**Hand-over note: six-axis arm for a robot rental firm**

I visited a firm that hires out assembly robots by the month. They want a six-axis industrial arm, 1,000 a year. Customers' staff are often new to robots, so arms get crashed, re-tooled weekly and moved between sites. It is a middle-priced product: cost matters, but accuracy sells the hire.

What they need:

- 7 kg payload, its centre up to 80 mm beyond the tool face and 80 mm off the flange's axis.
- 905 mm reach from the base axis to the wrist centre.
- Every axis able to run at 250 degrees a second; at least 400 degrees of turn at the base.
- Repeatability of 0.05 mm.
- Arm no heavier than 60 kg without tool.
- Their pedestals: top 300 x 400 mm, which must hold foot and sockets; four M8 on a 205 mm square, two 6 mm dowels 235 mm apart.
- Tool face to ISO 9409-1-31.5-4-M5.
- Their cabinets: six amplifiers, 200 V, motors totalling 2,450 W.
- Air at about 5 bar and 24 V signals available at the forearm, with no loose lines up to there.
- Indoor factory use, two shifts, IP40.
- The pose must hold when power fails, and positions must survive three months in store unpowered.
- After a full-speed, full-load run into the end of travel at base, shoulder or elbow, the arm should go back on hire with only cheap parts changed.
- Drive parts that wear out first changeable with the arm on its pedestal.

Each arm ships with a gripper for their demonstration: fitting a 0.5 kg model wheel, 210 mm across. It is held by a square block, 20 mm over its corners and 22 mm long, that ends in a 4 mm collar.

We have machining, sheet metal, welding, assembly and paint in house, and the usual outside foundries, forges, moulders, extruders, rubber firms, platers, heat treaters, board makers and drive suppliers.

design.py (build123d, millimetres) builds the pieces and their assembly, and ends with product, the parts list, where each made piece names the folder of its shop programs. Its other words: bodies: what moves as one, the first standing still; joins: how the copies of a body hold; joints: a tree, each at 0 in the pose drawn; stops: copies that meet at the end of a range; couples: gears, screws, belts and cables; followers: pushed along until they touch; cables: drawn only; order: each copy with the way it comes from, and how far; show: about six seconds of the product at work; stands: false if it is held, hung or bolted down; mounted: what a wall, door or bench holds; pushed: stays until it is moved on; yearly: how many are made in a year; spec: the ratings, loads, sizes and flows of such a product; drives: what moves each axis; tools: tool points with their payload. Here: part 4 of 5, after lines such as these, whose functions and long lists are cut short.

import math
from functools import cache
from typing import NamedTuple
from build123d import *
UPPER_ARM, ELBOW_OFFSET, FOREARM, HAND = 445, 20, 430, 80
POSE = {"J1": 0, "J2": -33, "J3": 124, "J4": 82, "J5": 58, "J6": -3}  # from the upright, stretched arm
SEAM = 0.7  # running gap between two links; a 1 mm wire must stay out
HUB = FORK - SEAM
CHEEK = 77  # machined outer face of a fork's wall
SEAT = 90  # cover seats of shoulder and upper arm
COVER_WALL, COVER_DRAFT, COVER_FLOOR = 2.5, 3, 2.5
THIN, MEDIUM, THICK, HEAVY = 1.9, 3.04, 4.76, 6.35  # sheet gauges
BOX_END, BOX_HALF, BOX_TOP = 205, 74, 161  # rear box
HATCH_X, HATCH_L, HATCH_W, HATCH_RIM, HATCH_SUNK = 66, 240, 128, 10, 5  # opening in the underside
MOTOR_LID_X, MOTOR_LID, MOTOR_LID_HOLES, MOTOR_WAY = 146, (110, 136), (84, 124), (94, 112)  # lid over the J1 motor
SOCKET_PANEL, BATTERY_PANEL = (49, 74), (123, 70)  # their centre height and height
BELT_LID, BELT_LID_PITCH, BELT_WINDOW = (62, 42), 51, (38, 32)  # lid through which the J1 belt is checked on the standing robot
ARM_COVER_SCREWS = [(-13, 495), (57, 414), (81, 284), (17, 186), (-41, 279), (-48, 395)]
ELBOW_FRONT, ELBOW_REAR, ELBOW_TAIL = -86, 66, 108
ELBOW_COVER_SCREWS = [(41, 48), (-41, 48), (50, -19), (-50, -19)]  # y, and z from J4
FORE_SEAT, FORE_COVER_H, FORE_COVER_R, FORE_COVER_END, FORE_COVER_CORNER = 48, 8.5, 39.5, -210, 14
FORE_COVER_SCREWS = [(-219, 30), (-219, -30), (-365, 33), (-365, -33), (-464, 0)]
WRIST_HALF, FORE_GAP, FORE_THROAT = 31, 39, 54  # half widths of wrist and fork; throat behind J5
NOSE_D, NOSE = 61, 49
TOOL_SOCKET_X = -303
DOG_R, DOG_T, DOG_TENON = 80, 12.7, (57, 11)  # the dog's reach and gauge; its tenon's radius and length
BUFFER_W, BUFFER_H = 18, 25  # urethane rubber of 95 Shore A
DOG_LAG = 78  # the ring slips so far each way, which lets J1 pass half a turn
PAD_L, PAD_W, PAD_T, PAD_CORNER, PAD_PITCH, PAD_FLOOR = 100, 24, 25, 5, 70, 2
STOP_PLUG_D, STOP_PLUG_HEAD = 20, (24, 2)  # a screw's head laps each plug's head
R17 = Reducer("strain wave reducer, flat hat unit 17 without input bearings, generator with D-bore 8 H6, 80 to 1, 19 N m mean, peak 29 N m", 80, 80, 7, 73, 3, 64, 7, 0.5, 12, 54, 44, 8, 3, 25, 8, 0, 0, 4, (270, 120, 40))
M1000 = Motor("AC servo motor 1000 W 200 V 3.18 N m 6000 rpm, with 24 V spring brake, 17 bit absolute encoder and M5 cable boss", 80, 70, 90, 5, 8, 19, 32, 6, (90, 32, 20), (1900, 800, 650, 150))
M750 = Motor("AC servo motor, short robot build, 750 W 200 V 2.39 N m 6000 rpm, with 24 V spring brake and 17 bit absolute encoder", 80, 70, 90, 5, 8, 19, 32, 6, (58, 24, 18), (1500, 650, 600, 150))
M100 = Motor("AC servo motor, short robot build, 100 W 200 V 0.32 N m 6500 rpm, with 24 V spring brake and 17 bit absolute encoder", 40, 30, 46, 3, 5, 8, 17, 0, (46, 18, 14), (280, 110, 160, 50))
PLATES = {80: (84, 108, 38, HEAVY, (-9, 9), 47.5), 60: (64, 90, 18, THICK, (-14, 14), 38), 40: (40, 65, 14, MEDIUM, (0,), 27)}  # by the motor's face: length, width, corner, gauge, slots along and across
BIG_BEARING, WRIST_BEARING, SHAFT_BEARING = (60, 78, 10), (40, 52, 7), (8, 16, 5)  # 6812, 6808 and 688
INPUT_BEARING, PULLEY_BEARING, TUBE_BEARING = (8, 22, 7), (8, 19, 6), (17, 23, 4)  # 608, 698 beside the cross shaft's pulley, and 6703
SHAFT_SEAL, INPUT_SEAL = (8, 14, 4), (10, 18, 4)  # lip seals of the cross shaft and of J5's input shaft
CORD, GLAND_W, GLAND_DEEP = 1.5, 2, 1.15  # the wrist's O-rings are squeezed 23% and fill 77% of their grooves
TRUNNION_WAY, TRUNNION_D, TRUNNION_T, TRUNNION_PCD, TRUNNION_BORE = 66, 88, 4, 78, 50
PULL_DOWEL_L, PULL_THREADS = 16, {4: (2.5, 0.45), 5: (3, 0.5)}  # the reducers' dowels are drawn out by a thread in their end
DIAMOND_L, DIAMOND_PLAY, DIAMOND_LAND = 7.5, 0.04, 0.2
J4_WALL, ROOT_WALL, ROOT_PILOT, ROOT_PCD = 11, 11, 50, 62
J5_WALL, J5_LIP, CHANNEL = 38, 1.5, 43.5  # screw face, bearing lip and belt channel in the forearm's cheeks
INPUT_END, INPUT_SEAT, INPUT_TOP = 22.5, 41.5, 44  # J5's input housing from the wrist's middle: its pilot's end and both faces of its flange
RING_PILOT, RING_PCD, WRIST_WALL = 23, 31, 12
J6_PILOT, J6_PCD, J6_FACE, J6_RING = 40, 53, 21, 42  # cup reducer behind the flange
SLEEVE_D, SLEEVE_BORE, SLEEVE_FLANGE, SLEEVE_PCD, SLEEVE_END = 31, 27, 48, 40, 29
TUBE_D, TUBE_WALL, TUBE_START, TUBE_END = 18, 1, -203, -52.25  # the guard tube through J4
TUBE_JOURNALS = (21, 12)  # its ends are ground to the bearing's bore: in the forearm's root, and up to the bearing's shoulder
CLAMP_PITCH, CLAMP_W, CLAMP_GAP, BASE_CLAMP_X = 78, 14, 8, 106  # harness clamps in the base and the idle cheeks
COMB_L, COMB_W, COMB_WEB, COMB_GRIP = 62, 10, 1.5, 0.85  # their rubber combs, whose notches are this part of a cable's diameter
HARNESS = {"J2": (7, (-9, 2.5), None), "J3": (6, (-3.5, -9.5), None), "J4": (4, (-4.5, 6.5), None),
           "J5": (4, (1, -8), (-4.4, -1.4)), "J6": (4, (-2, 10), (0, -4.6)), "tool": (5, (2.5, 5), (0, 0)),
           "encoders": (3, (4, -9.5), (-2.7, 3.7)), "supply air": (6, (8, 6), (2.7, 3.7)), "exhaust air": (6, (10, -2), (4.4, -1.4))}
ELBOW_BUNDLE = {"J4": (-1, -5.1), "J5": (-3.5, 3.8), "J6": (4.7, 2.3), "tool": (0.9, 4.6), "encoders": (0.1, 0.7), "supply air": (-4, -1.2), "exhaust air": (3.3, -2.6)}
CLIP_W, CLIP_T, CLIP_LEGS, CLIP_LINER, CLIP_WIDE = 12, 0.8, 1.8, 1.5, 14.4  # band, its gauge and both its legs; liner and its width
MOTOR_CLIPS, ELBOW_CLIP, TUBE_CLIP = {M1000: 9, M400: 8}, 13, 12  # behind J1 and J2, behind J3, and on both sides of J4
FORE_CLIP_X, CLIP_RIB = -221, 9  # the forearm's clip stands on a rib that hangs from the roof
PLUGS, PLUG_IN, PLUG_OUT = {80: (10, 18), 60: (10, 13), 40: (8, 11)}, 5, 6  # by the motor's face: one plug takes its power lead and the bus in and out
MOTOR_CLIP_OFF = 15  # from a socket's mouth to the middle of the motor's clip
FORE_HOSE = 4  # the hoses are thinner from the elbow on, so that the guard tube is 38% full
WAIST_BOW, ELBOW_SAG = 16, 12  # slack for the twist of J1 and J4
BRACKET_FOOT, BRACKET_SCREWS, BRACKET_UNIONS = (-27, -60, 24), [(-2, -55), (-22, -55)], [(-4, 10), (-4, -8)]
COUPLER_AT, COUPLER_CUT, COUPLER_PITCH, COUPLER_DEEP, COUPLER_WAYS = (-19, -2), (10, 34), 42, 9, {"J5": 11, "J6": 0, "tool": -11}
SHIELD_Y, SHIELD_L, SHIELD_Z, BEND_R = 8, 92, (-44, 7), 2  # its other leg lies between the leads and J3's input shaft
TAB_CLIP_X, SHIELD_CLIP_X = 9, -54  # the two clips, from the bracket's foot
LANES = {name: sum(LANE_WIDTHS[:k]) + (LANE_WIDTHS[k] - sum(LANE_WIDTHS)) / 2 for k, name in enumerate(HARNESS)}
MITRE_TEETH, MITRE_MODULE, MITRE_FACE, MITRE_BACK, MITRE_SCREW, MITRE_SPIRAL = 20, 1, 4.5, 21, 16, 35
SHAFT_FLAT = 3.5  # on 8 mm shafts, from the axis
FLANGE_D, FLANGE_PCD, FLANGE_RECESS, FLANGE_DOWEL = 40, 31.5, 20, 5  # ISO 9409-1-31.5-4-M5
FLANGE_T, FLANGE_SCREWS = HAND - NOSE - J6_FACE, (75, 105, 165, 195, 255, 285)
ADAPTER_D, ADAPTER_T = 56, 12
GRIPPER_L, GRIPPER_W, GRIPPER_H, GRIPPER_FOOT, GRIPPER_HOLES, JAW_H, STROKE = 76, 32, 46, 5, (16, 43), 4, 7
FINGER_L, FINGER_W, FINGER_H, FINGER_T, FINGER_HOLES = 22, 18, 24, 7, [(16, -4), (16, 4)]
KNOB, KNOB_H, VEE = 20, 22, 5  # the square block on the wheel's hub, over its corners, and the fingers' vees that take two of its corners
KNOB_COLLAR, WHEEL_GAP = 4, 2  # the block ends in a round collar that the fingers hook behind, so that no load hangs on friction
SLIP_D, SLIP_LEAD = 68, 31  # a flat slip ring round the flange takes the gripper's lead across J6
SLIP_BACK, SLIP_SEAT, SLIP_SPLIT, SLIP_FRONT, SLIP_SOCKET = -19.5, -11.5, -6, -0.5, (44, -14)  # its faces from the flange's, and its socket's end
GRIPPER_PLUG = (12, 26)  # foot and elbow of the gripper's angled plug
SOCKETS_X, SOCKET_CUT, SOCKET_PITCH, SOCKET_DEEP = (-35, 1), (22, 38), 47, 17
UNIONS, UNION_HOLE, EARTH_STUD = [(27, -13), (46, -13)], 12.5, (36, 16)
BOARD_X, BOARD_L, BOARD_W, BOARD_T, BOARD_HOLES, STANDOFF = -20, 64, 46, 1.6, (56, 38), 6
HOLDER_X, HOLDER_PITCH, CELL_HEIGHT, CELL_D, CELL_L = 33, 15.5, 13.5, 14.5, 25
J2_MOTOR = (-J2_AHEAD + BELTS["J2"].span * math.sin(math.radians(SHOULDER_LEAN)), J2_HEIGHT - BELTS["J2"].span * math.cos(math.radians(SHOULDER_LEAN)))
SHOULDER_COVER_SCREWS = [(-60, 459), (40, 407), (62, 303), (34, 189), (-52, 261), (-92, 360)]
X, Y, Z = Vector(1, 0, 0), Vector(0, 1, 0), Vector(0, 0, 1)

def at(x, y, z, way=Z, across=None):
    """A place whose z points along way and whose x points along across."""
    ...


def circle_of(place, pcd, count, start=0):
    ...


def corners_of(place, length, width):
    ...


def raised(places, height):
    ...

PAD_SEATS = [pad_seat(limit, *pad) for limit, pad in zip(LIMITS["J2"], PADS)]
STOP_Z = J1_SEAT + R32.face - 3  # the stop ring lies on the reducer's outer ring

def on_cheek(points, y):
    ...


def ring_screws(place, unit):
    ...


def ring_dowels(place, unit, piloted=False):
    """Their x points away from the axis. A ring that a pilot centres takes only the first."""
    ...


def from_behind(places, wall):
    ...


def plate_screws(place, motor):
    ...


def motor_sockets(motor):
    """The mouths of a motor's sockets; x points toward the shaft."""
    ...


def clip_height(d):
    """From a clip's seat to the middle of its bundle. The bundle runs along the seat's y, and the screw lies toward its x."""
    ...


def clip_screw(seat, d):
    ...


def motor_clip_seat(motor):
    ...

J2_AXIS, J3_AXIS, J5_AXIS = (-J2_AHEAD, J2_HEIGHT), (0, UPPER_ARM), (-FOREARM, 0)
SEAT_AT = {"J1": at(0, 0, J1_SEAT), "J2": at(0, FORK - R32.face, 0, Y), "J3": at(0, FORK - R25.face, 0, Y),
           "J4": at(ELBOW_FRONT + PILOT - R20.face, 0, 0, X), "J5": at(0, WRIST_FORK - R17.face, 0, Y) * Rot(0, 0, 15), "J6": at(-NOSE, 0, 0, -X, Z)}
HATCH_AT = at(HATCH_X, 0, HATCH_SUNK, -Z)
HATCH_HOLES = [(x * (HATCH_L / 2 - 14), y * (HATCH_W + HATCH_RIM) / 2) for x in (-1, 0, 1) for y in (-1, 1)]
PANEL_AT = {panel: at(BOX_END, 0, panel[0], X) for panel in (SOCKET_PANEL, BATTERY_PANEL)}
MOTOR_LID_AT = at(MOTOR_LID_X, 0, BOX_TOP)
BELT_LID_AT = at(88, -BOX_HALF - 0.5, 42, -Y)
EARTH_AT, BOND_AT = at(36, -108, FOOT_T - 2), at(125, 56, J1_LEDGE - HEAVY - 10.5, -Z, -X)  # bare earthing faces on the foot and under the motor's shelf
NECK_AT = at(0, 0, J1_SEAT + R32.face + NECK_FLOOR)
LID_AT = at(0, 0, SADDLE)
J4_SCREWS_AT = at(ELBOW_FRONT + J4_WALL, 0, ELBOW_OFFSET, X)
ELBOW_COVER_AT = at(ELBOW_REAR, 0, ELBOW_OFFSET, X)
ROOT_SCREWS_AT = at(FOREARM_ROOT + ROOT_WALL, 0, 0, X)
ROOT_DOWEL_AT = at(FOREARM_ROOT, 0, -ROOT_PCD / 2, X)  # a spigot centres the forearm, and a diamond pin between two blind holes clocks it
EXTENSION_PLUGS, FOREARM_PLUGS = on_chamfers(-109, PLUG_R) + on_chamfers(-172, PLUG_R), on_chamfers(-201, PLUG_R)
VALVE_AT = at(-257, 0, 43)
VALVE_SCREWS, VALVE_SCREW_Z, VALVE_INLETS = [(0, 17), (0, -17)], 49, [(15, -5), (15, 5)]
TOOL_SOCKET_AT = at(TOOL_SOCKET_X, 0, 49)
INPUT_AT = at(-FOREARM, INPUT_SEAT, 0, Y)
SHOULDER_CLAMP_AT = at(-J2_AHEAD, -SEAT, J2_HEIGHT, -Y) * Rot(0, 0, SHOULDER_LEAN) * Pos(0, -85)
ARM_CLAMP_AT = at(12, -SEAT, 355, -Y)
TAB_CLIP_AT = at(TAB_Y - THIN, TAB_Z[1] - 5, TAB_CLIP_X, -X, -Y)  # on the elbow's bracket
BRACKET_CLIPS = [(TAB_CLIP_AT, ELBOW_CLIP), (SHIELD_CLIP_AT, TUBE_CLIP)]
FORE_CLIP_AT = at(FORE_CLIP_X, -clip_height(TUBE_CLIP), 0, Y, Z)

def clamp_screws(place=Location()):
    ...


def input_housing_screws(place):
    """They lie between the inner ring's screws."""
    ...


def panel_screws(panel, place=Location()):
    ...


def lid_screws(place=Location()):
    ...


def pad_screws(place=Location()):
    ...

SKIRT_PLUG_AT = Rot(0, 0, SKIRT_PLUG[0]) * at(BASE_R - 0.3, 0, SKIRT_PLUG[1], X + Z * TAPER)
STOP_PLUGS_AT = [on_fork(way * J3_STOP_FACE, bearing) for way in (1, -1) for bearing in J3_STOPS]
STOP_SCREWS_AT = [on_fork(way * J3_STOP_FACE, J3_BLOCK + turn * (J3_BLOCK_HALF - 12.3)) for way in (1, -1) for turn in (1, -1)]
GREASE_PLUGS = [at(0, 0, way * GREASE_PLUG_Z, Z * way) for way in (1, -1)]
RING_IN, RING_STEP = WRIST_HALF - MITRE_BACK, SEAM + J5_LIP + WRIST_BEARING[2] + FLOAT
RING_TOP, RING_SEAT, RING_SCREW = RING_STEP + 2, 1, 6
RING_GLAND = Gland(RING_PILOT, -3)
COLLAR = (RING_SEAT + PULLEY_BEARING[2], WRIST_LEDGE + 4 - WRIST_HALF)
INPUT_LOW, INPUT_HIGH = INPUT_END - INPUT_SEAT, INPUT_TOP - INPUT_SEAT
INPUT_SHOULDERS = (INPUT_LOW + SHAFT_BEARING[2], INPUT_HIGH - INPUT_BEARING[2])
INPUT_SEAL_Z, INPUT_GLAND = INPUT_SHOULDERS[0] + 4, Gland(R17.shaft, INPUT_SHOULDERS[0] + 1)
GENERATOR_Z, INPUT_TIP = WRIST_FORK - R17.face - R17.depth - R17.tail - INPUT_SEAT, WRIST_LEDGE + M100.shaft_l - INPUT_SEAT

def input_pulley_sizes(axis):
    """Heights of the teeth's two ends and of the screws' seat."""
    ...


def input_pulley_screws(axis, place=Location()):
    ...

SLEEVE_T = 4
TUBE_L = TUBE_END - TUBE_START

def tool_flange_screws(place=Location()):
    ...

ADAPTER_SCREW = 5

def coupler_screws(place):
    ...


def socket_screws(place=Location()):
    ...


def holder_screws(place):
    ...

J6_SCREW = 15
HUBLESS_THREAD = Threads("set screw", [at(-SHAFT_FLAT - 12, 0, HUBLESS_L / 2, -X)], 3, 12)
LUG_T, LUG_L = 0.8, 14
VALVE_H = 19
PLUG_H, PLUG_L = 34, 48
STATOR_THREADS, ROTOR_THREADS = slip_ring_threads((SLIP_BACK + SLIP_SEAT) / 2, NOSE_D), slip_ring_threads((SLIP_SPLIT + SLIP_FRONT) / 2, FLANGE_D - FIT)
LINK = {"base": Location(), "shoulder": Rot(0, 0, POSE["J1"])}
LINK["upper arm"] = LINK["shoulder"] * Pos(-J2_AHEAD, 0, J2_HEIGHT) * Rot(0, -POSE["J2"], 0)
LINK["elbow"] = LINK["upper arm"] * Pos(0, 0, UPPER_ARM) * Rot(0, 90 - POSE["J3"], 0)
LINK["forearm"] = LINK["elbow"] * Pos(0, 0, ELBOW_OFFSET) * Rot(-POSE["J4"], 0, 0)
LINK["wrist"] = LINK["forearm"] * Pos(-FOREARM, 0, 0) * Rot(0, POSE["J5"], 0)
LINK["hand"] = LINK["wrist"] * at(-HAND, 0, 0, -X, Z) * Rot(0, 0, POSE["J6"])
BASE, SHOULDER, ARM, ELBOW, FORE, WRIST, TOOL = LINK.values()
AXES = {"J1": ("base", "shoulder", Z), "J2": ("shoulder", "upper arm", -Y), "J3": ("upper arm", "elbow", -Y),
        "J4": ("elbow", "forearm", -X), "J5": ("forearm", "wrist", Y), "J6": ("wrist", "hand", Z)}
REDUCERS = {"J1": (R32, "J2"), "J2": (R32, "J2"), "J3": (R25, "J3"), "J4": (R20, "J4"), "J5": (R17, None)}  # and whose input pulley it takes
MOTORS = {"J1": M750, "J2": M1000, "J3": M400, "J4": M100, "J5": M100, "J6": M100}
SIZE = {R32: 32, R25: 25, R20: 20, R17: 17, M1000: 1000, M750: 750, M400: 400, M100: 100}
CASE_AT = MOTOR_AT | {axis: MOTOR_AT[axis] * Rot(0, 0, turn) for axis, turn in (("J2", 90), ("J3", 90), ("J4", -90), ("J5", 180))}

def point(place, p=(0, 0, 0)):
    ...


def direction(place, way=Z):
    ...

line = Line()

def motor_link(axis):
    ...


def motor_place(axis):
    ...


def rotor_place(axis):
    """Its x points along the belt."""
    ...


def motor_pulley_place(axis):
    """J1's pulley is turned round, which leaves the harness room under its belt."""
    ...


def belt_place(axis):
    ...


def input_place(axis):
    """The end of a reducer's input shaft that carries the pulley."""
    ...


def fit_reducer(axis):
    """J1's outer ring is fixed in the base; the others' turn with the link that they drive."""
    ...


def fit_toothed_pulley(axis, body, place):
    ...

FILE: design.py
def fit_motor(axis):
    """Motor, plate and pulley go in as one; the belt is laid on, and the plate is slid to tension it."""
    motor, place, link = MOTORS[axis], motor_place(axis), motor_link(axis)
    name, gauge, behind = f"Motor {SIZE[motor]}", PLATES[motor.square][3], place * Rot(180, 0, 0)
    line.start()
    line.put(f"Motor plate {SIZE[M750 if motor is M1000 else motor]}", link, place)
    case = [line.copy(f"{name} {part}", link, LINK[link] * CASE_AT[axis]) for part in ("stator", "brake", "encoder")]
    rotor = line.copy(f"{name} rotor", f"{axis} rotor", rotor_place(axis))
    line.step([*case, rotor], place, -60)
    line.fasten(f"Screw M{motor.m}x{math.floor(motor.flange + gauge)}", link, circle_of(behind * Pos(0, 0, motor.flange), motor.pcd, 4, 45))
    pulley = fit_toothed_pulley(axis, f"{axis} rotor", motor_pulley_place(axis))
    mount = behind if axis in ("J1", "J4") else place * Pos(0, 0, gauge)
    if axis == "J1":  # back from under the column, then up through the lid's opening
        line.finish("J1 motor", path=[[18, 0, 0], [0, 0, 160]])
    else:
        line.finish(f"{axis} motor", mount, 180)
    belt, = line.step([line.copy(f"Belt {axis}", link, belt_place(axis))], in_place="wound")  # an endless belt, slipped over its pulleys
    line.fasten("Screw M4x10" if motor is M100 else "Screw M4x12", link, plate_screws(mount, motor))
    line.spins(f"{axis} rotor", link, place)
    line.couples.append({"follows": f"{axis} rotor", "drive": "cross shaft" if axis == "J6" else f"{axis} input", "between": [pulley, line.named[f"{axis} pulley"]], "belt": belt})
    line.named |= {axis: [case[0], rotor], f"{axis} encoder": case[-1]}


def fit_guard_tube():
    """The bearing is pressed on at the bench, and centres the tube while glue is wicked into the root from the forearm's window."""
    front = FORE * at(TUBE_START, 0, 0, X)
    line.start()
    tube = line.put("Guard tube", "forearm", front)
    race = line.bearing(TUBE_BEARING, front * Pos(0, 0, TUBE_L - TUBE_JOURNALS[1]), line.named["J4 pulley"], "J4 input", "forearm", 20)
    bushes = [line.put("Edge grommet", "forearm", front * Pos(0, 0, TUBE_L), 10)]
    line.finish("guard tube", front, 280)
    bushes += line.step([line.copy("Edge grommet", "forearm", front * Rot(180, 0, 0))], path=[direction(FORE, way) for way in (X * -5, Y * 14, X * -20, Y * 80)])
    line.joins += [[race, tube, "press"], [tube, "Forearm-1", "glue"]] + [[bush, tube, "glue"] for bush in bushes]


def fit_face_seal(seat, pilot_d):
    line.put(f"O-ring {pilot_d + 2 * (GLAND_W - CORD):g}", "wrist", WRIST * seat * Pos(0, 0, -GLAND_DEEP / 2), 30)


def fit_pilot_seal(link, place, gland):
    line.put(f"O-ring {gland.d - 2 * CORD:g}", link, place * Pos(0, 0, gland.z), -20)


def fit_input_housing():
    """It is built aside and changed as a whole. The wave generator's screw is driven through the hollow ring's seat."""
    place, spun = FORE * INPUT_AT, FORE * INPUT_AT * Rot(0, 0, 180)
    line.start()
    housing = line.put("Input housing", "forearm", place)
    fit_pilot_seal("forearm", place, INPUT_GLAND)
    line.joins.append([line.put("Input seal", "forearm", place * Pos(0, 0, INPUT_SEAL_Z), 20), housing, "press"])
    races = [line.bearing(SHAFT_BEARING, place * Pos(0, 0, INPUT_LOW), housing, "forearm", "J5 input", -20, "press")]
    shaft = line.put("Input shaft", "J5 input", spun, 40)
    races.append(line.bearing(INPUT_BEARING, place * Pos(0, 0, INPUT_SHOULDERS[1]), housing, "forearm", "J5 input", 20, "press"))
    line.joins += [[shaft, race, "press"] for race in races]
    line.named["J5 pulley"] = line.put("Hubless pulley", "J5 input", spun * Pos(0, 0, INPUT_HIGH), 20)
    line.put("Set screw M3x4", "J5 input", spun * Pos(0, 0, INPUT_HIGH) * HUBLESS_THREAD.places[0] * Pos(0, 0, 4 - HUBLESS_THREAD.depth), 30)
    line.finish("input housing", place, 50)
    line.fasten("Button screw M3x8", "forearm", input_housing_screws(place * Pos(0, 0, INPUT_HIGH)), 30)
    line.put("Washer screw", "J5 input", spun * at(0, 0, GENERATOR_Z, -Z), 80)


def fit_drive(axis):
    (unit, pulley), place = REDUCERS[axis], input_place(axis)
    *_, seat = input_pulley_sizes(pulley)
    line.named[f"{axis} pulley"] = line.put(f"Input pulley {SIZE[unit]}", f"{axis} input", place, 180)
    if axis == "J4":
        fit_guard_tube()
    line.fasten(f"Screw M{unit.shaft_m}x{5 * round(seat / 5 + 1)}", f"{axis} input", input_pulley_screws(pulley, place))
    fit_motor(axis)


def pin_inner_ring(axis, casting, face, length, sunk=0):
    """A pilot locates the ring at J1 and J4, and a round dowel in the forks; a diamond pin clocks it, with its lands square to the radius. The pulling threads look outward."""
    unit, link = REDUCERS[axis][0], "shoulder" if axis == "J1" else AXES[axis][0]
    diamond, *dowels = ring_dowels(face * Pos(0, 0, -PULL_DOWEL_L), unit, piloted=axis in ("J1", "J4"))
    for kind, place in [("Dowel", place) for place in dowels] + [("Diamond pin", diamond)]:
        line.joins.append([line.put(f"{kind} {unit.dowel}x{PULL_DOWEL_L}", link, place, 360), casting, "press"])
    line.fasten(f"Screw M{unit.ring_m}x{length}", link, ring_screws(face * Pos(0, 0, -sunk), unit), 360)


def fit_hub(axis, casting):
    """The reducer in one end of a hub, and the bearing in the other."""
    parent, link, _ = AXES[axis]
    fit_reducer(axis)
    line.bearing(BIG_BEARING, LINK[link] * at(0, -HUB, 0, Y), casting, link, parent, -30)


def close_fork(axis, casting, centre):
    """The loose trunnion carries the hub while the reducer is pinned, and is screwed down where it then lies."""
    link = AXES[axis][0]
    drive, idle = (LINK[link] * on_cheek([centre], y)[0] for y in (CHEEK, -CHEEK))
    line.put("Trunnion", link, idle, 50)
    pin_inner_ring(axis, casting, drive, 16)
    line.fasten("Screw M4x12", link, circle_of(idle * Pos(0, 0, TRUNNION_T), TRUNNION_PCD, 6))
    fit_drive(axis)


def fit_mitre_gear(piece, body, place, travel):
    gear = line.put(piece, body, place, travel)
    line.put("Set screw M3x4", body, place * at(-SHAFT_FLAT - 4, 0, MITRE_SCREW, -X), 20)
    return gear


def fit_waist_stop():
    """The ring is laid on the reducer with its dog to the rear. Each buffer is bonded by its end only, so that its whole length gives."""
    top = SHOULDER * Pos(0, 0, STOP_Z + HEAVY)
    line.start()
    ring = line.put("Stop ring", "stop ring", top * Pos(0, 0, -HEAVY))
    dog, = line.step([line.copy("Stop dog", "stop ring", top * at(0, DOG_T / 2, 0, -Y))], top, 20)
    buffers = line.step([line.copy("Stop buffer", "stop ring", place) for place in (top * at(0, 0, BUFFER_H, -Z), top)], top, 40)
    line.finish("stop ring", top, 60)
    line.put("Shoulder", "shoulder", SHOULDER, 80)
    line.joins += [[dog, ring, "weld"]] + [[buffer, dog, "glue"] for buffer in buffers]
    line.joints.append({"name": "stop ring", "type": "hinge", "on": "shoulder", "moves": "stop ring", "at": [0, 0, STOP_Z + HEAVY / 2], "axis": [0, 0, 1], "range": [-DOG_LAG, DOG_LAG]})
    line.named |= {"J1 stop": [dog, "Base-1"], "J1 buffers": buffers}


def fit_waist():
    line.put("Base", "base", BASE)
    fit_reducer("J1")
    fit_drive("J1")
    line.put("Ring lug", "base", BOND_AT, 50)
    line.put("Button screw M4x8", "base", BOND_AT * Pos(0, 0, LUG_T), 50)
    fit_waist_stop()
    pin_inner_ring("J1", "Shoulder-1", SHOULDER * NECK_AT, 16)
    line.put("Cable sleeve", "shoulder", SHOULDER * NECK_AT, 460)
    line.fasten("Screw M3x12", "shoulder", circle_of(SHOULDER * NECK_AT * Pos(0, 0, SLEEVE_T), SLEEVE_PCD, 2), 360)
    fit_plate("Saddle lid", "shoulder", LID_AT, THIN, lid_screws())
    line.named["J2 buffers"] = [fit_plate("Stop pad", "shoulder", seat, PAD_FLOOR, pad_screws(), "Patch screw") for seat in PAD_SEATS]

def fit_wrist():
    """The wrist is built aside, slid into the forearm's fork, and closed by the hollow ring with the cross shaft in it."""
    nose, ring = WRIST * SEAT_AT["J6"], WRIST * at(0, -WRIST_HALF, 0, -Y)
    shaft = FORE * at(-FOREARM, -WRIST_HALF, 0, -Y, -X)
    mesh = Rot(0, 0, 180 / MITRE_TEETH - POSE["J5"])
    line.start()
    line.put("Wrist", "wrist", WRIST)
    fit_face_seal(SEAT_AT["J6"], J6_PILOT)
    line.start()
    flange = TOOL * Pos(0, 0, -FLANGE_T)
    _, output, cam = line.step([line.copy("Cup reducer housing", "wrist", nose), line.copy("Cup reducer output", "hand", flange * Pos(0, 0, -J6_FACE)),
                                line.copy("Cup reducer wave generator", "J6 input", nose * mesh)])
    driven = fit_mitre_gear("Mitre gear", "J6 input", nose * mesh * Pos(0, 0, -NOSE), -30)
    line.finish("J6 reducer", nose, 60)
    line.fasten("Screw M3x20", "wrist", circle_of(nose * Pos(0, 0, J6_SCREW), J6_PCD, 6))
    line.put("Tool flange", "hand", flange, 20)
    line.fasten("Screw M3x12", "hand", tool_flange_screws(TOOL * Pos(0, 0, -4)))
    fit_face_seal(SEAT_AT["J5"], R17.body)
    fit_reducer("J5")
    for place in GREASE_PLUGS:
        line.put("Grease plug", "wrist", WRIST * place, 20)
    line.finish("wrist", FORE * at(0, 0, 0, -X), 120)
    pin_inner_ring("J5", "Forearm-1", FORE * INPUT_AT, 12, INPUT_SEAT - J5_WALL)
    fit_input_housing()
    line.bearing(WRIST_BEARING, shaft * Pos(0, 0, SEAM + J5_LIP), "Forearm-1", "forearm", "wrist", 30)
    line.start()
    hollow = line.put("Hollow ring", "wrist", ring)
    fit_pilot_seal("wrist", ring, RING_GLAND)
    line.joins.append([line.put("Shaft seal", "wrist", ring * Pos(0, 0, RING_SEAT - 1 - SHAFT_SEAL[2]), 20), hollow, "press"])
    races = [line.bearing(size, ring * Pos(0, 0, z), hollow, "wrist", "cross shaft", travel) for size, z, travel in ((SHAFT_BEARING, -RING_IN, -20), (PULLEY_BEARING, RING_SEAT, 20))]
    line.start()
    cross = line.put("Cross shaft", "cross shaft", shaft)
    line.named["J6 pulley"] = fit_toothed_pulley("J6", "cross shaft", shaft * Pos(0, 0, COLLAR[1]))
    line.finish("cross shaft", shaft, 50)
    driver = fit_mitre_gear("Left mitre gear", "cross shaft", shaft * Pos(0, 0, -WRIST_HALF), -30)
    line.finish("hollow ring", ring, 60, lead=-180, at=point(ring))  # a slight turn winds the spiral teeth into mesh
    line.fasten("Screw M3x12", "wrist", circle_of(ring * Pos(0, 0, RING_SCREW), RING_PCD, 4, 45))
    line.joins += [[cross, race, "glue"] for race in races]
    line.spins("J6 input", "wrist", nose)
    line.spins("cross shaft", "wrist", shaft)
    line.couples += [{"follows": "J6 input", "drive": "J6", "ratio": -50, "between": [cam, output], "unit": True},
                     {"follows": "cross shaft", "drive": "J6 input", "ratio": -1, "between": [driver, driven]}]


def build_forearm():
    line.put("Forearm", "forearm", FORE)
    line.step([line.copy("Valve block", "forearm", FORE * VALVE_AT)], path=[direction(FORE, Z * -37), direction(FORE, Y * 100)])
    line.fasten("Screw M3x12", "forearm", [FORE * Pos(VALVE_AT.position.X + x, y, VALVE_SCREW_Z) for x, y in VALVE_SCREWS])
    line.put("Tool socket", "forearm", FORE * TOOL_SOCKET_AT, 30)
    fit_wrist()
    fit_motor("J5")
    fit_motor("J6")
    pin = FORE * ROOT_DOWEL_AT * at(0, 0, DIAMOND_L, -Z, Y)  # its nose stands in the extension, with the lands square to the radius
    line.joins.append([line.put(f"Diamond pin 5x{PULL_DOWEL_L}", "forearm", pin, -20), "Forearm-1", "press"])
    line.step([line.copy("Extension", "forearm", FORE)], FORE * ROOT_SCREWS_AT, 150)
    line.fasten("Screw M5x20", "forearm", circle_of(FORE * ROOT_SCREWS_AT, ROOT_PCD, 6))
    fit_reducer("J4")
    for k in range(4):
        line.fasten("Button screw M4x6", "forearm", [FORE * place for place in (EXTENSION_PLUGS + FOREARM_PLUGS)[k::4]], 20)


def fit_elbow_stops():
    for k in (0, 2):
        line.named["J3 buffers"] = line.fasten("Stop plug", "upper arm", [ARM * place for place in raised(STOP_PLUGS_AT[k:k + 2], -STOP_PLUG_HEAD[1])], 50)
        line.fasten("Button screw M5x6", "upper arm", [ARM * place for place in STOP_SCREWS_AT[k:k + 2]], 50)


def fit_arms():
    line.start()
    fit_hub("J2", line.put("Upper arm", "upper arm", ARM))
    fit_elbow_stops()
    line.finish("upper arm", SHOULDER, 200)
    close_fork("J2", "Shoulder-1", J2_AXIS)
    line.start()
    build_forearm()
    line.step([line.copy("Elbow", "elbow", ELBOW)], ELBOW * J4_SCREWS_AT, 60)
    pin_inner_ring("J4", "Elbow-1", ELBOW * J4_SCREWS_AT, 16)
    fit_drive("J4")
    fit_hub("J3", "Elbow-1")
    line.finish("forearm and elbow", ARM, 200)
    close_fork("J3", "Upper arm-1", J3_AXIS)


def fit_plate(piece, link, place, gauge, screws, kind="Button screw M4x8"):
    plate = line.put(piece, link, LINK[link] * place, 40)
    line.fasten(kind, link, [LINK[link] * place * Pos(0, 0, gauge) * screw for screw in screws])
    return plate


SOCKETS_AT, CELLS_AT = PANEL_AT[SOCKET_PANEL] * Pos(0, 0, MEDIUM), PANEL_AT[BATTERY_PANEL] * Rot(180, 0, 0)
STUD_AT, SERRATED_NUT_H = PANEL_AT[SOCKET_PANEL] * at(*EARTH_STUD, 0, -Z), 4.6
LUGS_AT = [STUD_AT * Pos(0, 0, SERRATED_NUT_H + k * LUG_T) * Rot(0, 0, -90 * k) for k in range(2)]
BASE_CLAMP_AT = at(BASE_CLAMP_X, 0, HATCH_SUNK + CLAMP_GAP, Z, Y)


def fit_clamp(link, place):
    """A bar with its comb bonded on, whose underside lies at place."""
    line.start()
    bar = line.put("Harness clamp", link, place)
    comb, = line.step([line.copy("Cable comb", link, place * at(0, COMB_W / 2, -CLAMP_GAP, -Y))], place, -20)
    line.joins.append([comb, bar, "glue"])
    line.finish(f"{link} clamp", place, 40)


def fit_clip(link, seat, d, length, path=(Z * 70,)):
    line.step([line.copy(f"Clip {d} {part}", link, seat) for part in ("band", "liner")], path=[direction(seat, way) for way in path])
    line.put(f"Button screw M5x{length}", link, clip_screw(seat, d) * Pos(0, 0, CLIP_LEGS), 70)


def fit_plugs():
    """Each motor is plugged in through the opening of its cover; then the clips are bent round the leads."""
    for axis, motor in MOTORS.items():
        link, case = motor_link(axis), LINK[motor_link(axis)] * CASE_AT[axis]
        for socket in (case * place for place in motor_sockets(motor)):
            plug, = line.step([line.copy(f"Motor plug {motor.square}", link, socket)], path=[direction(socket, way) for way in (Z * (PLUG_IN + 2), X * -80)])
            line.joins.append([plug, line.named[f"{axis} encoder"], "snap"])
        if motor in MOTOR_CLIPS:
            fit_clip(link, case * motor_clip_seat(motor), MOTOR_CLIPS[motor], 10)
    fit_clip("forearm", FORE * FORE_CLIP_AT, TUBE_CLIP, 10, (Z * 10, Y * -8, Z * 70))


def fit_clamps():
    for link, place in (("shoulder", SHOULDER * SHOULDER_CLAMP_AT), ("upper arm", ARM * ARM_CLAMP_AT)):
        fit_clamp(link, place)
        line.fasten("Button screw M4x8", link, raised(clamp_screws(place), THIN))
    screws = clamp_screws(BASE_CLAMP_AT)
    line.start()
    line.put("Bottom plate", "base", HATCH_AT)
    line.fasten("Button screw M4x20", "base", from_behind(screws, CLAMP_GAP + THIN), 30)
    line.fasten("Spacer", "base", raised(screws, -CLAMP_GAP), 30)
    fit_clamp("base", BASE_CLAMP_AT)
    line.fasten("Lock nut M4", "base", raised(screws, THIN), 30)
    line.finish("bottom plate", HATCH_AT, 40)
    line.fasten("Button screw M4x8", "base", [HATCH_AT * Pos(*p, THIN) for p in HATCH_HOLES])


def fit_unions(piece, link, places, gauge):
    line.fasten(piece, link, places, 40)
    line.fasten("Union nut", link, [place * Rot(0, 0, 30) for place in from_behind(places, gauge)], 40)


def fit_elbow_bracket():
    seat = ELBOW * ELBOW_COVER_AT
    face = seat * Pos(0, 0, THIN)
    line.start()
    line.put("Elbow bracket", "elbow", seat)
    for place, d in BRACKET_CLIPS:
        nut = line.put("Clinch nut", "elbow", *from_behind([clip_screw(seat * place, d)], THIN), 8)
        line.joins.append([nut, "Elbow bracket-1", "press"])
        fit_clip("elbow", seat * place, d, 6)
    fit_unions("Reducing union", "elbow", [face * Pos(*p) for p in BRACKET_UNIONS], THIN)
    line.put("Harness coupler", "elbow", face * Pos(*COUPLER_AT), 30)
    line.fasten("Screw M3x6", "elbow", coupler_screws(face * Pos(0, 0, 3)), 30)
    line.finish("elbow bracket", seat, SHIELD_L + 10)
    line.fasten("Button screw M4x8", "elbow", [face * Pos(*p) for p in BRACKET_SCREWS], 40)


def fit_electrics():
    """The earth stud is screwed through the plate's bare thread and locked by a nut whose teeth cut the paint."""
    line.start()
    line.put("Connector plate", "base", PANEL_AT[SOCKET_PANEL])
    fit_unions("Air union", "base", [SOCKETS_AT * Pos(*p) for p in UNIONS], MEDIUM)
    line.put("Button screw M4x16", "base", SOCKETS_AT * Pos(*EARTH_STUD), 30)
    line.put("Serrated nut M4", "base", STUD_AT, 30)
    for place in LUGS_AT:
        line.put("Ring lug", "base", place, 30)
    line.put("Lock nut M4", "base", LUGS_AT[-1] * Pos(0, 0, LUG_T), 30)
    for piece, x in zip(("Power socket", "Signal socket"), SOCKETS_X):
        line.put(piece, "base", SOCKETS_AT * Pos(x, 0), 40)
    line.fasten("Screw M3x6", "base", socket_screws(SOCKETS_AT * Pos(0, 0, 3)))
    line.finish("connector plate", SOCKETS_AT, 50)
    line.fasten("Button screw M4x8", "base", panel_screws(SOCKET_PANEL, SOCKETS_AT))
    line.put("Screw M5x12", "base", EARTH_AT, 30)
    line.start()
    line.put("Battery cover", "base", PANEL_AT[BATTERY_PANEL])
    board, holder = CELLS_AT * Pos(BOARD_X, 0), CELLS_AT * Pos(HOLDER_X, 0)
    line.fasten("Standoff", "base", corners_of(board, *BOARD_HOLES), 20)
    line.put("Backup board", "base", board * Pos(0, 0, STANDOFF), 20)
    line.fasten("Button screw M3x5", "base", corners_of(board * Pos(0, 0, STANDOFF + BOARD_T), *BOARD_HOLES), 20)
    tray = line.put("Cell holder", "base", holder, 30)
    line.fasten("Button screw M3x5", "base", holder_screws(holder * Pos(0, 0, 2)), 30)
    line.joins += [[cell, tray, "snap"] for cell in line.fasten("Cell", "base", [holder * Pos(0, k * HOLDER_PITCH, CELL_HEIGHT) for k in (-1, 0, 1)], 30)]
    line.finish("battery cover", PANEL_AT[BATTERY_PANEL], 50)
    line.fasten("Button screw M4x8", "base", panel_screws(BATTERY_PANEL, PANEL_AT[BATTERY_PANEL] * Pos(0, 0, MEDIUM)))


def fit_covers():
    line.put("Button screw M4x6", "shoulder", SHOULDER * SKIRT_PLUG_AT, 20)
    fit_plate("Belt lid", "base", BELT_LID_AT, THIN, circle_of(Location(), BELT_LID_PITCH, 2))
    fit_plate("Motor lid", "base", MOTOR_LID_AT, THIN, corners_of(Location(), *MOTOR_LID_HOLES))
    for link, name, seat, screws, screw in (("shoulder", "Shoulder {} cover", SEAT, SHOULDER_COVER_SCREWS, "Screw M4x10"), ("upper arm", "Arm {} cover", SEAT, ARM_COVER_SCREWS, "Screw M4x10"),
                                            ("forearm", "Forearm cover", FORE_SEAT, FORE_COVER_SCREWS, "Screw M3x8")):
        for way, hides in ((-1, "cable"), (1, "belt")):
            line.put(name.format(hides), link, LINK[link] * at(0, way * seat, 0, Y * way), 40)
            line.fasten(screw, link, [LINK[link] * place for place in on_cheek(screws, way * (seat + COVER_FLOOR))], 40)
    line.put("Elbow cover", "elbow", ELBOW * ELBOW_COVER_AT, 40)
    line.fasten("Screw M4x10", "elbow", [ELBOW * ELBOW_COVER_AT * Pos(*p, COVER_FLOOR) for p in ELBOW_COVER_SCREWS], 60)


GRIPPER_AT, SLIP_RING_AT = TOOL * Pos(0, 0, ADAPTER_T), TOOL * Rot(0, 0, -POSE["J6"])
JAWS = {"left jaw": GRIPPER_AT * Pos(KNOB / 2, 0, GRIPPER_H + JAW_H), "right jaw": GRIPPER_AT * Rot(0, 0, 180) * Pos(KNOB / 2, 0, GRIPPER_H + JAW_H)}


def fit_gripper():
    line.step([line.copy("Slip ring stator", "wrist", SLIP_RING_AT), line.copy("Slip ring rotor", "hand", TOOL)], TOOL, 30)
    for link, place, threads in (("wrist", SLIP_RING_AT, STATOR_THREADS), ("hand", TOOL, ROTOR_THREADS)):
        for hole in threads.places:
            line.put("Set screw M3x4", link, place * hole * Pos(0, 0, 4 - threads.depth), 20)
    line.start()
    adapter = line.put("Gripper adapter", "hand", TOOL)
    line.joins.append([line.put(f"Diamond pin {FLANGE_DOWEL}x{PULL_DOWEL_L}", "hand", TOOL * Pos(FLANGE_PCD / 2, 0, -5), 20), adapter, "press"])
    line.finish("gripper adapter", TOOL, 20)
    line.fasten("Screw M5x12", "hand", circle_of(TOOL * Pos(0, 0, ADAPTER_SCREW), FLANGE_PCD, 4, 45), 30)
    body, *jaws = line.step([line.copy("Gripper body", "hand", GRIPPER_AT), *(line.copy("Gripper jaw", *jaw) for jaw in JAWS.items())], TOOL, 20)
    line.fasten("Screw M4x12", "hand", corners_of(GRIPPER_AT * Pos(0, 0, GRIPPER_FOOT), *GRIPPER_HOLES), 70)
    for (name, place), jaw in zip(JAWS.items(), jaws):
        line.put("Finger", name, place, 20)
        line.fasten("Screw M3x12", name, [place * Pos(*p, FINGER_T) for p in FINGER_HOLES], 40)
        line.joints.append({"name": name, "type": "slide", "on": "hand", "moves": name, "at": point(place), "axis": direction(place, X),
                            "range": [0, STROKE]})  # the range ends on the wheel's block; empty, a jaw closes 1 further
        line.named[name] = [body, jaw]
    line.put("Tool plug", "forearm", FORE * TOOL_SOCKET_AT, 20)
    wheel = GRIPPER_AT * Pos(0, 0, GRIPPER_H + JAW_H + FINGER_H + WHEEL_GAP)
    opened = {copy: direction(place, X * STROKE) for name, place in JAWS.items() for copy in line.bodies[name]}
    line.step([line.copy(piece, "hand", wheel) for piece in ("Wheel", "Tyre")], wheel, 40, aside=opened)


fit_waist()
fit_arms()
fit_plugs()
fit_clamps()
fit_elbow_bracket()
fit_electrics()
fit_covers()
fit_gripper()


# ================================================================ harness
BEND = 3.1  # radius of a bend in diameters


def cable(d, finish, corners, radius=0):
    """A cable through corners (link, x, y, z), each bent to over three diameters."""
    spots = [Vector(point(LINK[link], p)) for link, *p in corners]
    ways = [(b - a).normalized() for a, b in zip(spots, spots[1:])]
    through = [(corners[0][0], spots[0], ways[0])]
    for (link, *_), spot, u, v in zip(corners[1:], spots[1:], ways, ways[1:]):
        run = max((radius or BEND * d) * math.tan(math.radians(u.get_angle(v)) / 2), 2)
        through += [(link, spot - u * run, u), (link, spot + v * run, v)] if u.get_angle(v) > 2 else [(link, spot, (u + v).normalized())]
    through.append((corners[-1][0], spots[-1], ways[-1]))
    return {"d": d, "finish": finish, "through": [[link, [round(v, 2) for v in p], [round(v, 4) for v in way]] for link, p, way in through]}


def into_motor(axis, lead="power", socket=0):
    """A lead's last corner, and its way through the motor's clip, if there is one, into the plug."""
    motor, d = MOTORS[axis], HARNESS.get(axis, HARNESS["J2"])[0]
    x, y, bend = (0, -1.5, BEND * d + 1) if lead == "power" else (1.5 if lead == "in" else -1.5, d / 2 - 0.2, BEND * HARNESS["encoders"][0] + 3)
    held = [MOTOR_CLIP_OFF + way * CLIP_WIDE / 2 for way in (1, -1)] * (motor in MOTOR_CLIPS) + [PLUG_OUT]
    return [(motor_link(axis), *point(CASE_AT[axis] * motor_sockets(motor)[socket], (x, y, z))) for z in (held[0] + bend + 1, *held)]


def out_of_motor(axis):
    return into_motor(axis, "out")[::-1]


def under_clamp(link, clamp, name, *along):
    return [(link, *point(clamp, (LANES[name], y, HARNESS[name][0] / 2 - CLAMP_GAP))) for y in along]


def in_elbow(x, y, z):
    return "elbow", x, y, ELBOW_OFFSET + z


def bracket_port(name):
    """A lead's place on the elbow's bracket, and how far its socket stands out to the front and to the rear."""
    if name in COUPLER_WAYS:
        return COUPLER_AT[0], COUPLER_AT[1] + COUPLER_WAYS[name], COUPLER_DEEP - 6, COUPLER_DEEP - 6
    return *BRACKET_UNIONS[name == "exhaust air"], SOCKET_DEEP + MEDIUM, 12


def by_tab(name, x):
    """A lead's place in the bundle, x behind the middle of the clip on the bracket's tab."""
    (y, z, _), (u, v) = point(TAB_CLIP_AT, Z * clip_height(ELBOW_CLIP)), ELBOW_BUNDLE[name]
    return in_elbow(ELBOW_REAR + TAB_CLIP_X + x, y + u, z + v)


def under_cover(name, y, z):
    """The two corners of a loop from that clip."""
    turn = by_tab(name, CLIP_WIDE / 2 + BEND * HARNESS[name][0])
    return [turn, in_elbow(turn[1], y, z)]


def to_bracket(name):
    y, z, _, rear = bracket_port(name)
    return [*under_cover(name, y, z), in_elbow(ELBOW_REAR + THIN + rear, y, z)]


def from_bracket(name):
    y, z, front, _ = bracket_port(name)
    return [in_elbow(ELBOW_REAR + THIN - front - x, y, z) for x in (0, 16 if name in COUPLER_WAYS else 8)] + through_joint("J4", name)


def through_joint(axis, name):
    """The corners of one cable of the harness on its way through a joint, from the clamp before it. At zero it is not twisted."""
    _, (u, v), tube = HARNESS[name]
    if axis == "J1":
        floor = [*under_clamp("base", BASE_CLAMP_AT, name, -18, -6, 6, 18), ("base", 48, 0.8 * LANES[name] + WAIST_BOW, 10), ("base", v, u, 14 + v / 2)]
        return [*floor, ("base", v, u, 52), ("shoulder", v, u, 136), ("shoulder", v, u, 188 + u / 2)]
    if axis == "J4":
        y, z = tube
        twisted = [("forearm", TUBE_END + (TUBE_START - TUBE_END) * k / 4, *point(Rot(POSE["J4"] * (1 - k / 4), 0, 0), (0, y, z))[1:]) for k in range(1, 5)]
        clip = [in_elbow(ELBOW_REAR + SHIELD_CLIP_X + x, y + SHIELD_Y - clip_height(TUBE_CLIP), z - ELBOW_SAG) for x in (16, 0, -24)]
        return [*clip, in_elbow(TUBE_END + 14, y, z), in_elbow(TUBE_END, y, z), *twisted, *(("forearm", FORE_CLIP_X + x, y, z) for x in (CLIP_W / 2, -CLIP_W / 2))]
    link, child, _ = AXES[axis]
    clamp, (x, z) = (SHOULDER_CLAMP_AT, J2_AXIS) if axis == "J2" else (ARM_CLAMP_AT, J3_AXIS)
    if axis == "J2":  # in this trunnion the cables lie in two layers
        aside, layer = 0.7 * LANES[name], 3.5 * (-1) ** list(HARNESS).index(name)
        onward = [(child, *point(ARM.inverse() * SHOULDER, (x + aside, -22 - layer, z + layer)))]
    else:  # in this one they are a round bundle on the axis, so that none is stretched
        u, v = ELBOW_BUNDLE[name]
        aside, _, layer = direction(ARM.inverse() * ELBOW, Vector(-u, 0, v))
        onward = [(child, -u, -32 + u, v), by_tab(name, -33 - v / 2), by_tab(name, 0)]
    return [*under_clamp(link, clamp, name, -70, -6, 6, 14), (link, *point(clamp, (0.6 * LANES[name] + 0.4 * aside, 42, 3 + 0.6 * layer))), (link, x + aside, -SEAT - 4 - layer, z + layer), *onward]


def from_panel(y, z, name):
    """From the back of a socket down under the J1 motor."""
    back = BOX_END - SOCKET_DEEP
    return [("base", back, y, z), ("base", back - 9, y, z), ("base", back - 38, (y + 2 * LANES[name]) / 3, z - 24)]


def up_to(axis, name):
    """A cable's way from the base's floor through all joints up to axis."""
    _, (u, _), _ = HARNESS[name]
    under_motor = [("shoulder", J2_MOTOR[0] - 6 + 0.75 * LANES[name], -46, 188 + u / 2), ("shoulder", J2_MOTOR[0] + LANES[name], 5 - SEAT, 218)]
    inside_arm = [("upper arm", 15 + LANES[name], -38, 150)]
    legs = [("J1", []), ("J2", under_motor), ("J3", inside_arm)]
    return [corner for joint, way in legs[:int(axis[1])] for corner in way + through_joint(joint, name)]

def harness():
    power, signal, back = *SOCKETS_X, BOX_END - SOCKET_DEEP
    board = BOX_END - STANDOFF - BOARD_T
    level = BATTERY_PANEL[0]
    under = lambda name, y: [("forearm", FORE_CLIP_X - 19, *HARNESS[name][2]), ("forearm", FORE_CLIP_X - 30, y, -29)]  # from the forearm's clip under the J5 motor
    fed = {name: from_panel(power - 7 + 3.7 * k, 34 + 7 * (k % 2), name) for k, name in enumerate(name for name in HARNESS if name in MOTORS)}
    motors = {"J1": [("base", back, power - 6, 62), ("base", 160, -57, 62), ("base", 93, -57, 62), ("base", 93, -57, 105), *into_motor("J1", socket=1)],
              "J2": fed["J2"] + up_to("J1", "J2") + into_motor("J2"),
              "J3": fed["J3"] + up_to("J2", "J3") + into_motor("J3"),
              "J4": fed["J4"] + up_to("J3", "J4") + under_cover("J4", -30, 37) + [in_elbow(44, -43, 34)] + into_motor("J4"),
              **{axis: fed[axis] + up_to("J3", axis) + to_bracket(axis) for axis in ("J5", "J6")}}
    wrist_motors = {axis: from_bracket(axis) + under(axis, y) + [("forearm", x, y, -29)] + into_motor(axis) for axis, x, y in (("J5", -310, -10), ("J6", -297, 9))}
    cables = [cable(HARNESS.get(axis, HARNESS["J2"])[0], "orange rubber", corners) for axis, corners in [*motors.items(), *wrist_motors.items()]]
    bus = lambda axis: through_joint(axis, "encoders")
    # the board's leads hang in loops, so that the battery cover comes out with them plugged in
    encoders = [[("base", back, signal + 5, 62), ("base", 176, signal + 5, 62), ("base", 176, 50, 68), ("base", 176, 50, level - 22), ("base", 176, -8, level - 14), ("base", board, -8, level - 14)],
                [("base", board, -14, level + 14), ("base", 177, -14, level + 14), ("base", 176, 20, level - 2), ("base", 174, 58, level - 2), ("base", 112, 58, 142), *into_motor("J1", "in")],
                [*out_of_motor("J1"), ("base", 112, 56, 132), ("base", 149, 58, 85), ("base", 171, 58, 58), ("base", 171, 16, 50), ("base", 168, 14, 22), *bus("J1"), *into_motor("J2", "in")],
                [*out_of_motor("J2"), ("shoulder", -31, -58, 191), ("shoulder", -30, -63, 232), ("shoulder", -15, -81, 232), ("shoulder", 20, -85, 232), *bus("J2"), *into_motor("J3", "in")],
                [*out_of_motor("J3"), ("upper arm", 14, -56, 185), *bus("J3"), *under_cover("encoders", -24, 33), *into_motor("J4", "in")],
                [*out_of_motor("J4"), in_elbow(44, -40, 30), in_elbow(44, -4, -8), *bus("J4"), *under("encoders", -15), ("forearm", -308, -15, -29), *into_motor("J5", "in")],
                [*out_of_motor("J5"), ("forearm", -310, 0, 8), *into_motor("J6", "in")]]
    cables += [cable(3, "green rubber", corners) for corners in encoders]
    for name, (y, z), inlet in zip(("supply air", "exhaust air"), UNIONS, VALVE_INLETS):
        port = point(VALVE_AT, (*inlet, -VALVE_H))
        cables += [cable(HARNESS[name][0], "blue plastic", from_panel(y, SOCKET_PANEL[0] + z, name) + up_to("J3", name) + to_bracket(name)),
                   cable(FORE_HOSE, "blue plastic", [*from_bracket(name), ("forearm", port[0], *HARNESS[name][2]), ("forearm", *port)])]
    lug = lambda place, run: [("base", *point(place, (-LUG_L - x, 0, 2.2))) for x in (0, run)]
    socket = lambda *p: ("forearm", *point(TOOL_SOCKET_AT, p))
    cables += [cable(5, "grey rubber", [("base", back, signal - 4, 62), ("base", 170, signal - 4, 62), ("base", 170, -52, 80), ("base", 170, -52, level - 4), ("base", 176, -17, level - 4), ("base", board, -17, level - 4)]),
               cable(5, "grey rubber", [("base", board, -28, level + 4), ("base", 180, -28, level + 4), ("base", 180, -62, level + 4), ("base", 180, -62, 88), ("base", 180, -12, 78), ("base", 176, -8, 14),
                                        *up_to("J3", "tool"), *to_bracket("tool")]),
               cable(5, "grey rubber", [*from_bracket("tool"), *under("tool", 0), ("forearm", TOOL_SOCKET_X, 0, -29), socket(0, 0, -11)]),
               cable(2.5, "grey rubber", [socket(4, 4, -11), socket(4, 4, -21), socket(19, 4, -21)]),
               cable(2.5, "yellow plastic", lug(LUGS_AT[0], 8.5) + [("base", 179, 13.5, 63), ("base", 176, power + 6, 51), ("base", back, power + 6, 51)]),
               cable(2.5, "yellow plastic", lug(LUGS_AT[1], 9) + [("base", 178, EARTH_STUD[0], 42)] + lug(BOND_AT, 12)[::-1])]
    for finish, z in (("red plastic", 3), ("red plastic", 1), ("red plastic", -1), ("black plastic", -3)):
        cables.append(cable(1.2, finish, [("base", BOX_END - CELL_HEIGHT - 4, HOLDER_X - 14, level + z), ("base", 182, HOLDER_X - 14, level + z), ("base", 182, 7, level + z), ("base", board, 7, level + z)]))
    gland = [("wrist", -HAND - SLIP_SOCKET[1], SLIP_SOCKET[0] + y, 0) for y in (130, 0)]
    return cables + [cable(7, "black rubber", [socket(0, PLUG_L, PLUG_H), socket(0, PLUG_L + 15, PLUG_H), socket(-28, 140, PLUG_H), socket(-100, 205, PLUG_H + 15), *gland], 30),
                     cable(4, "black rubber", [("hand", 0, SLIP_LEAD, z) for z in (SLIP_FRONT, ADAPTER_T + GRIPPER_PLUG[0])])]


# ================================================================ list of pieces
WHITE = "#e9e6da paint"


def tapped(*threads):
    return [{"male": False, "d": t.m, "pitch": t.pitch, "from": point(place), "to": point(place, (0, 0, -t.depth))} for t in threads for place in t.places]


def thread(male, d, pitch, z0, z1):
    return {"male": male, "d": d, "pitch": pitch, "from": [0, 0, z0], "to": [0, 0, z1]}


def bought(name, material, finish, grams, threads=(), **more):
    return {"bought": name, "material": material, "finish": finish, "grams": grams, **({"threads": threads} if threads else {}), **more}
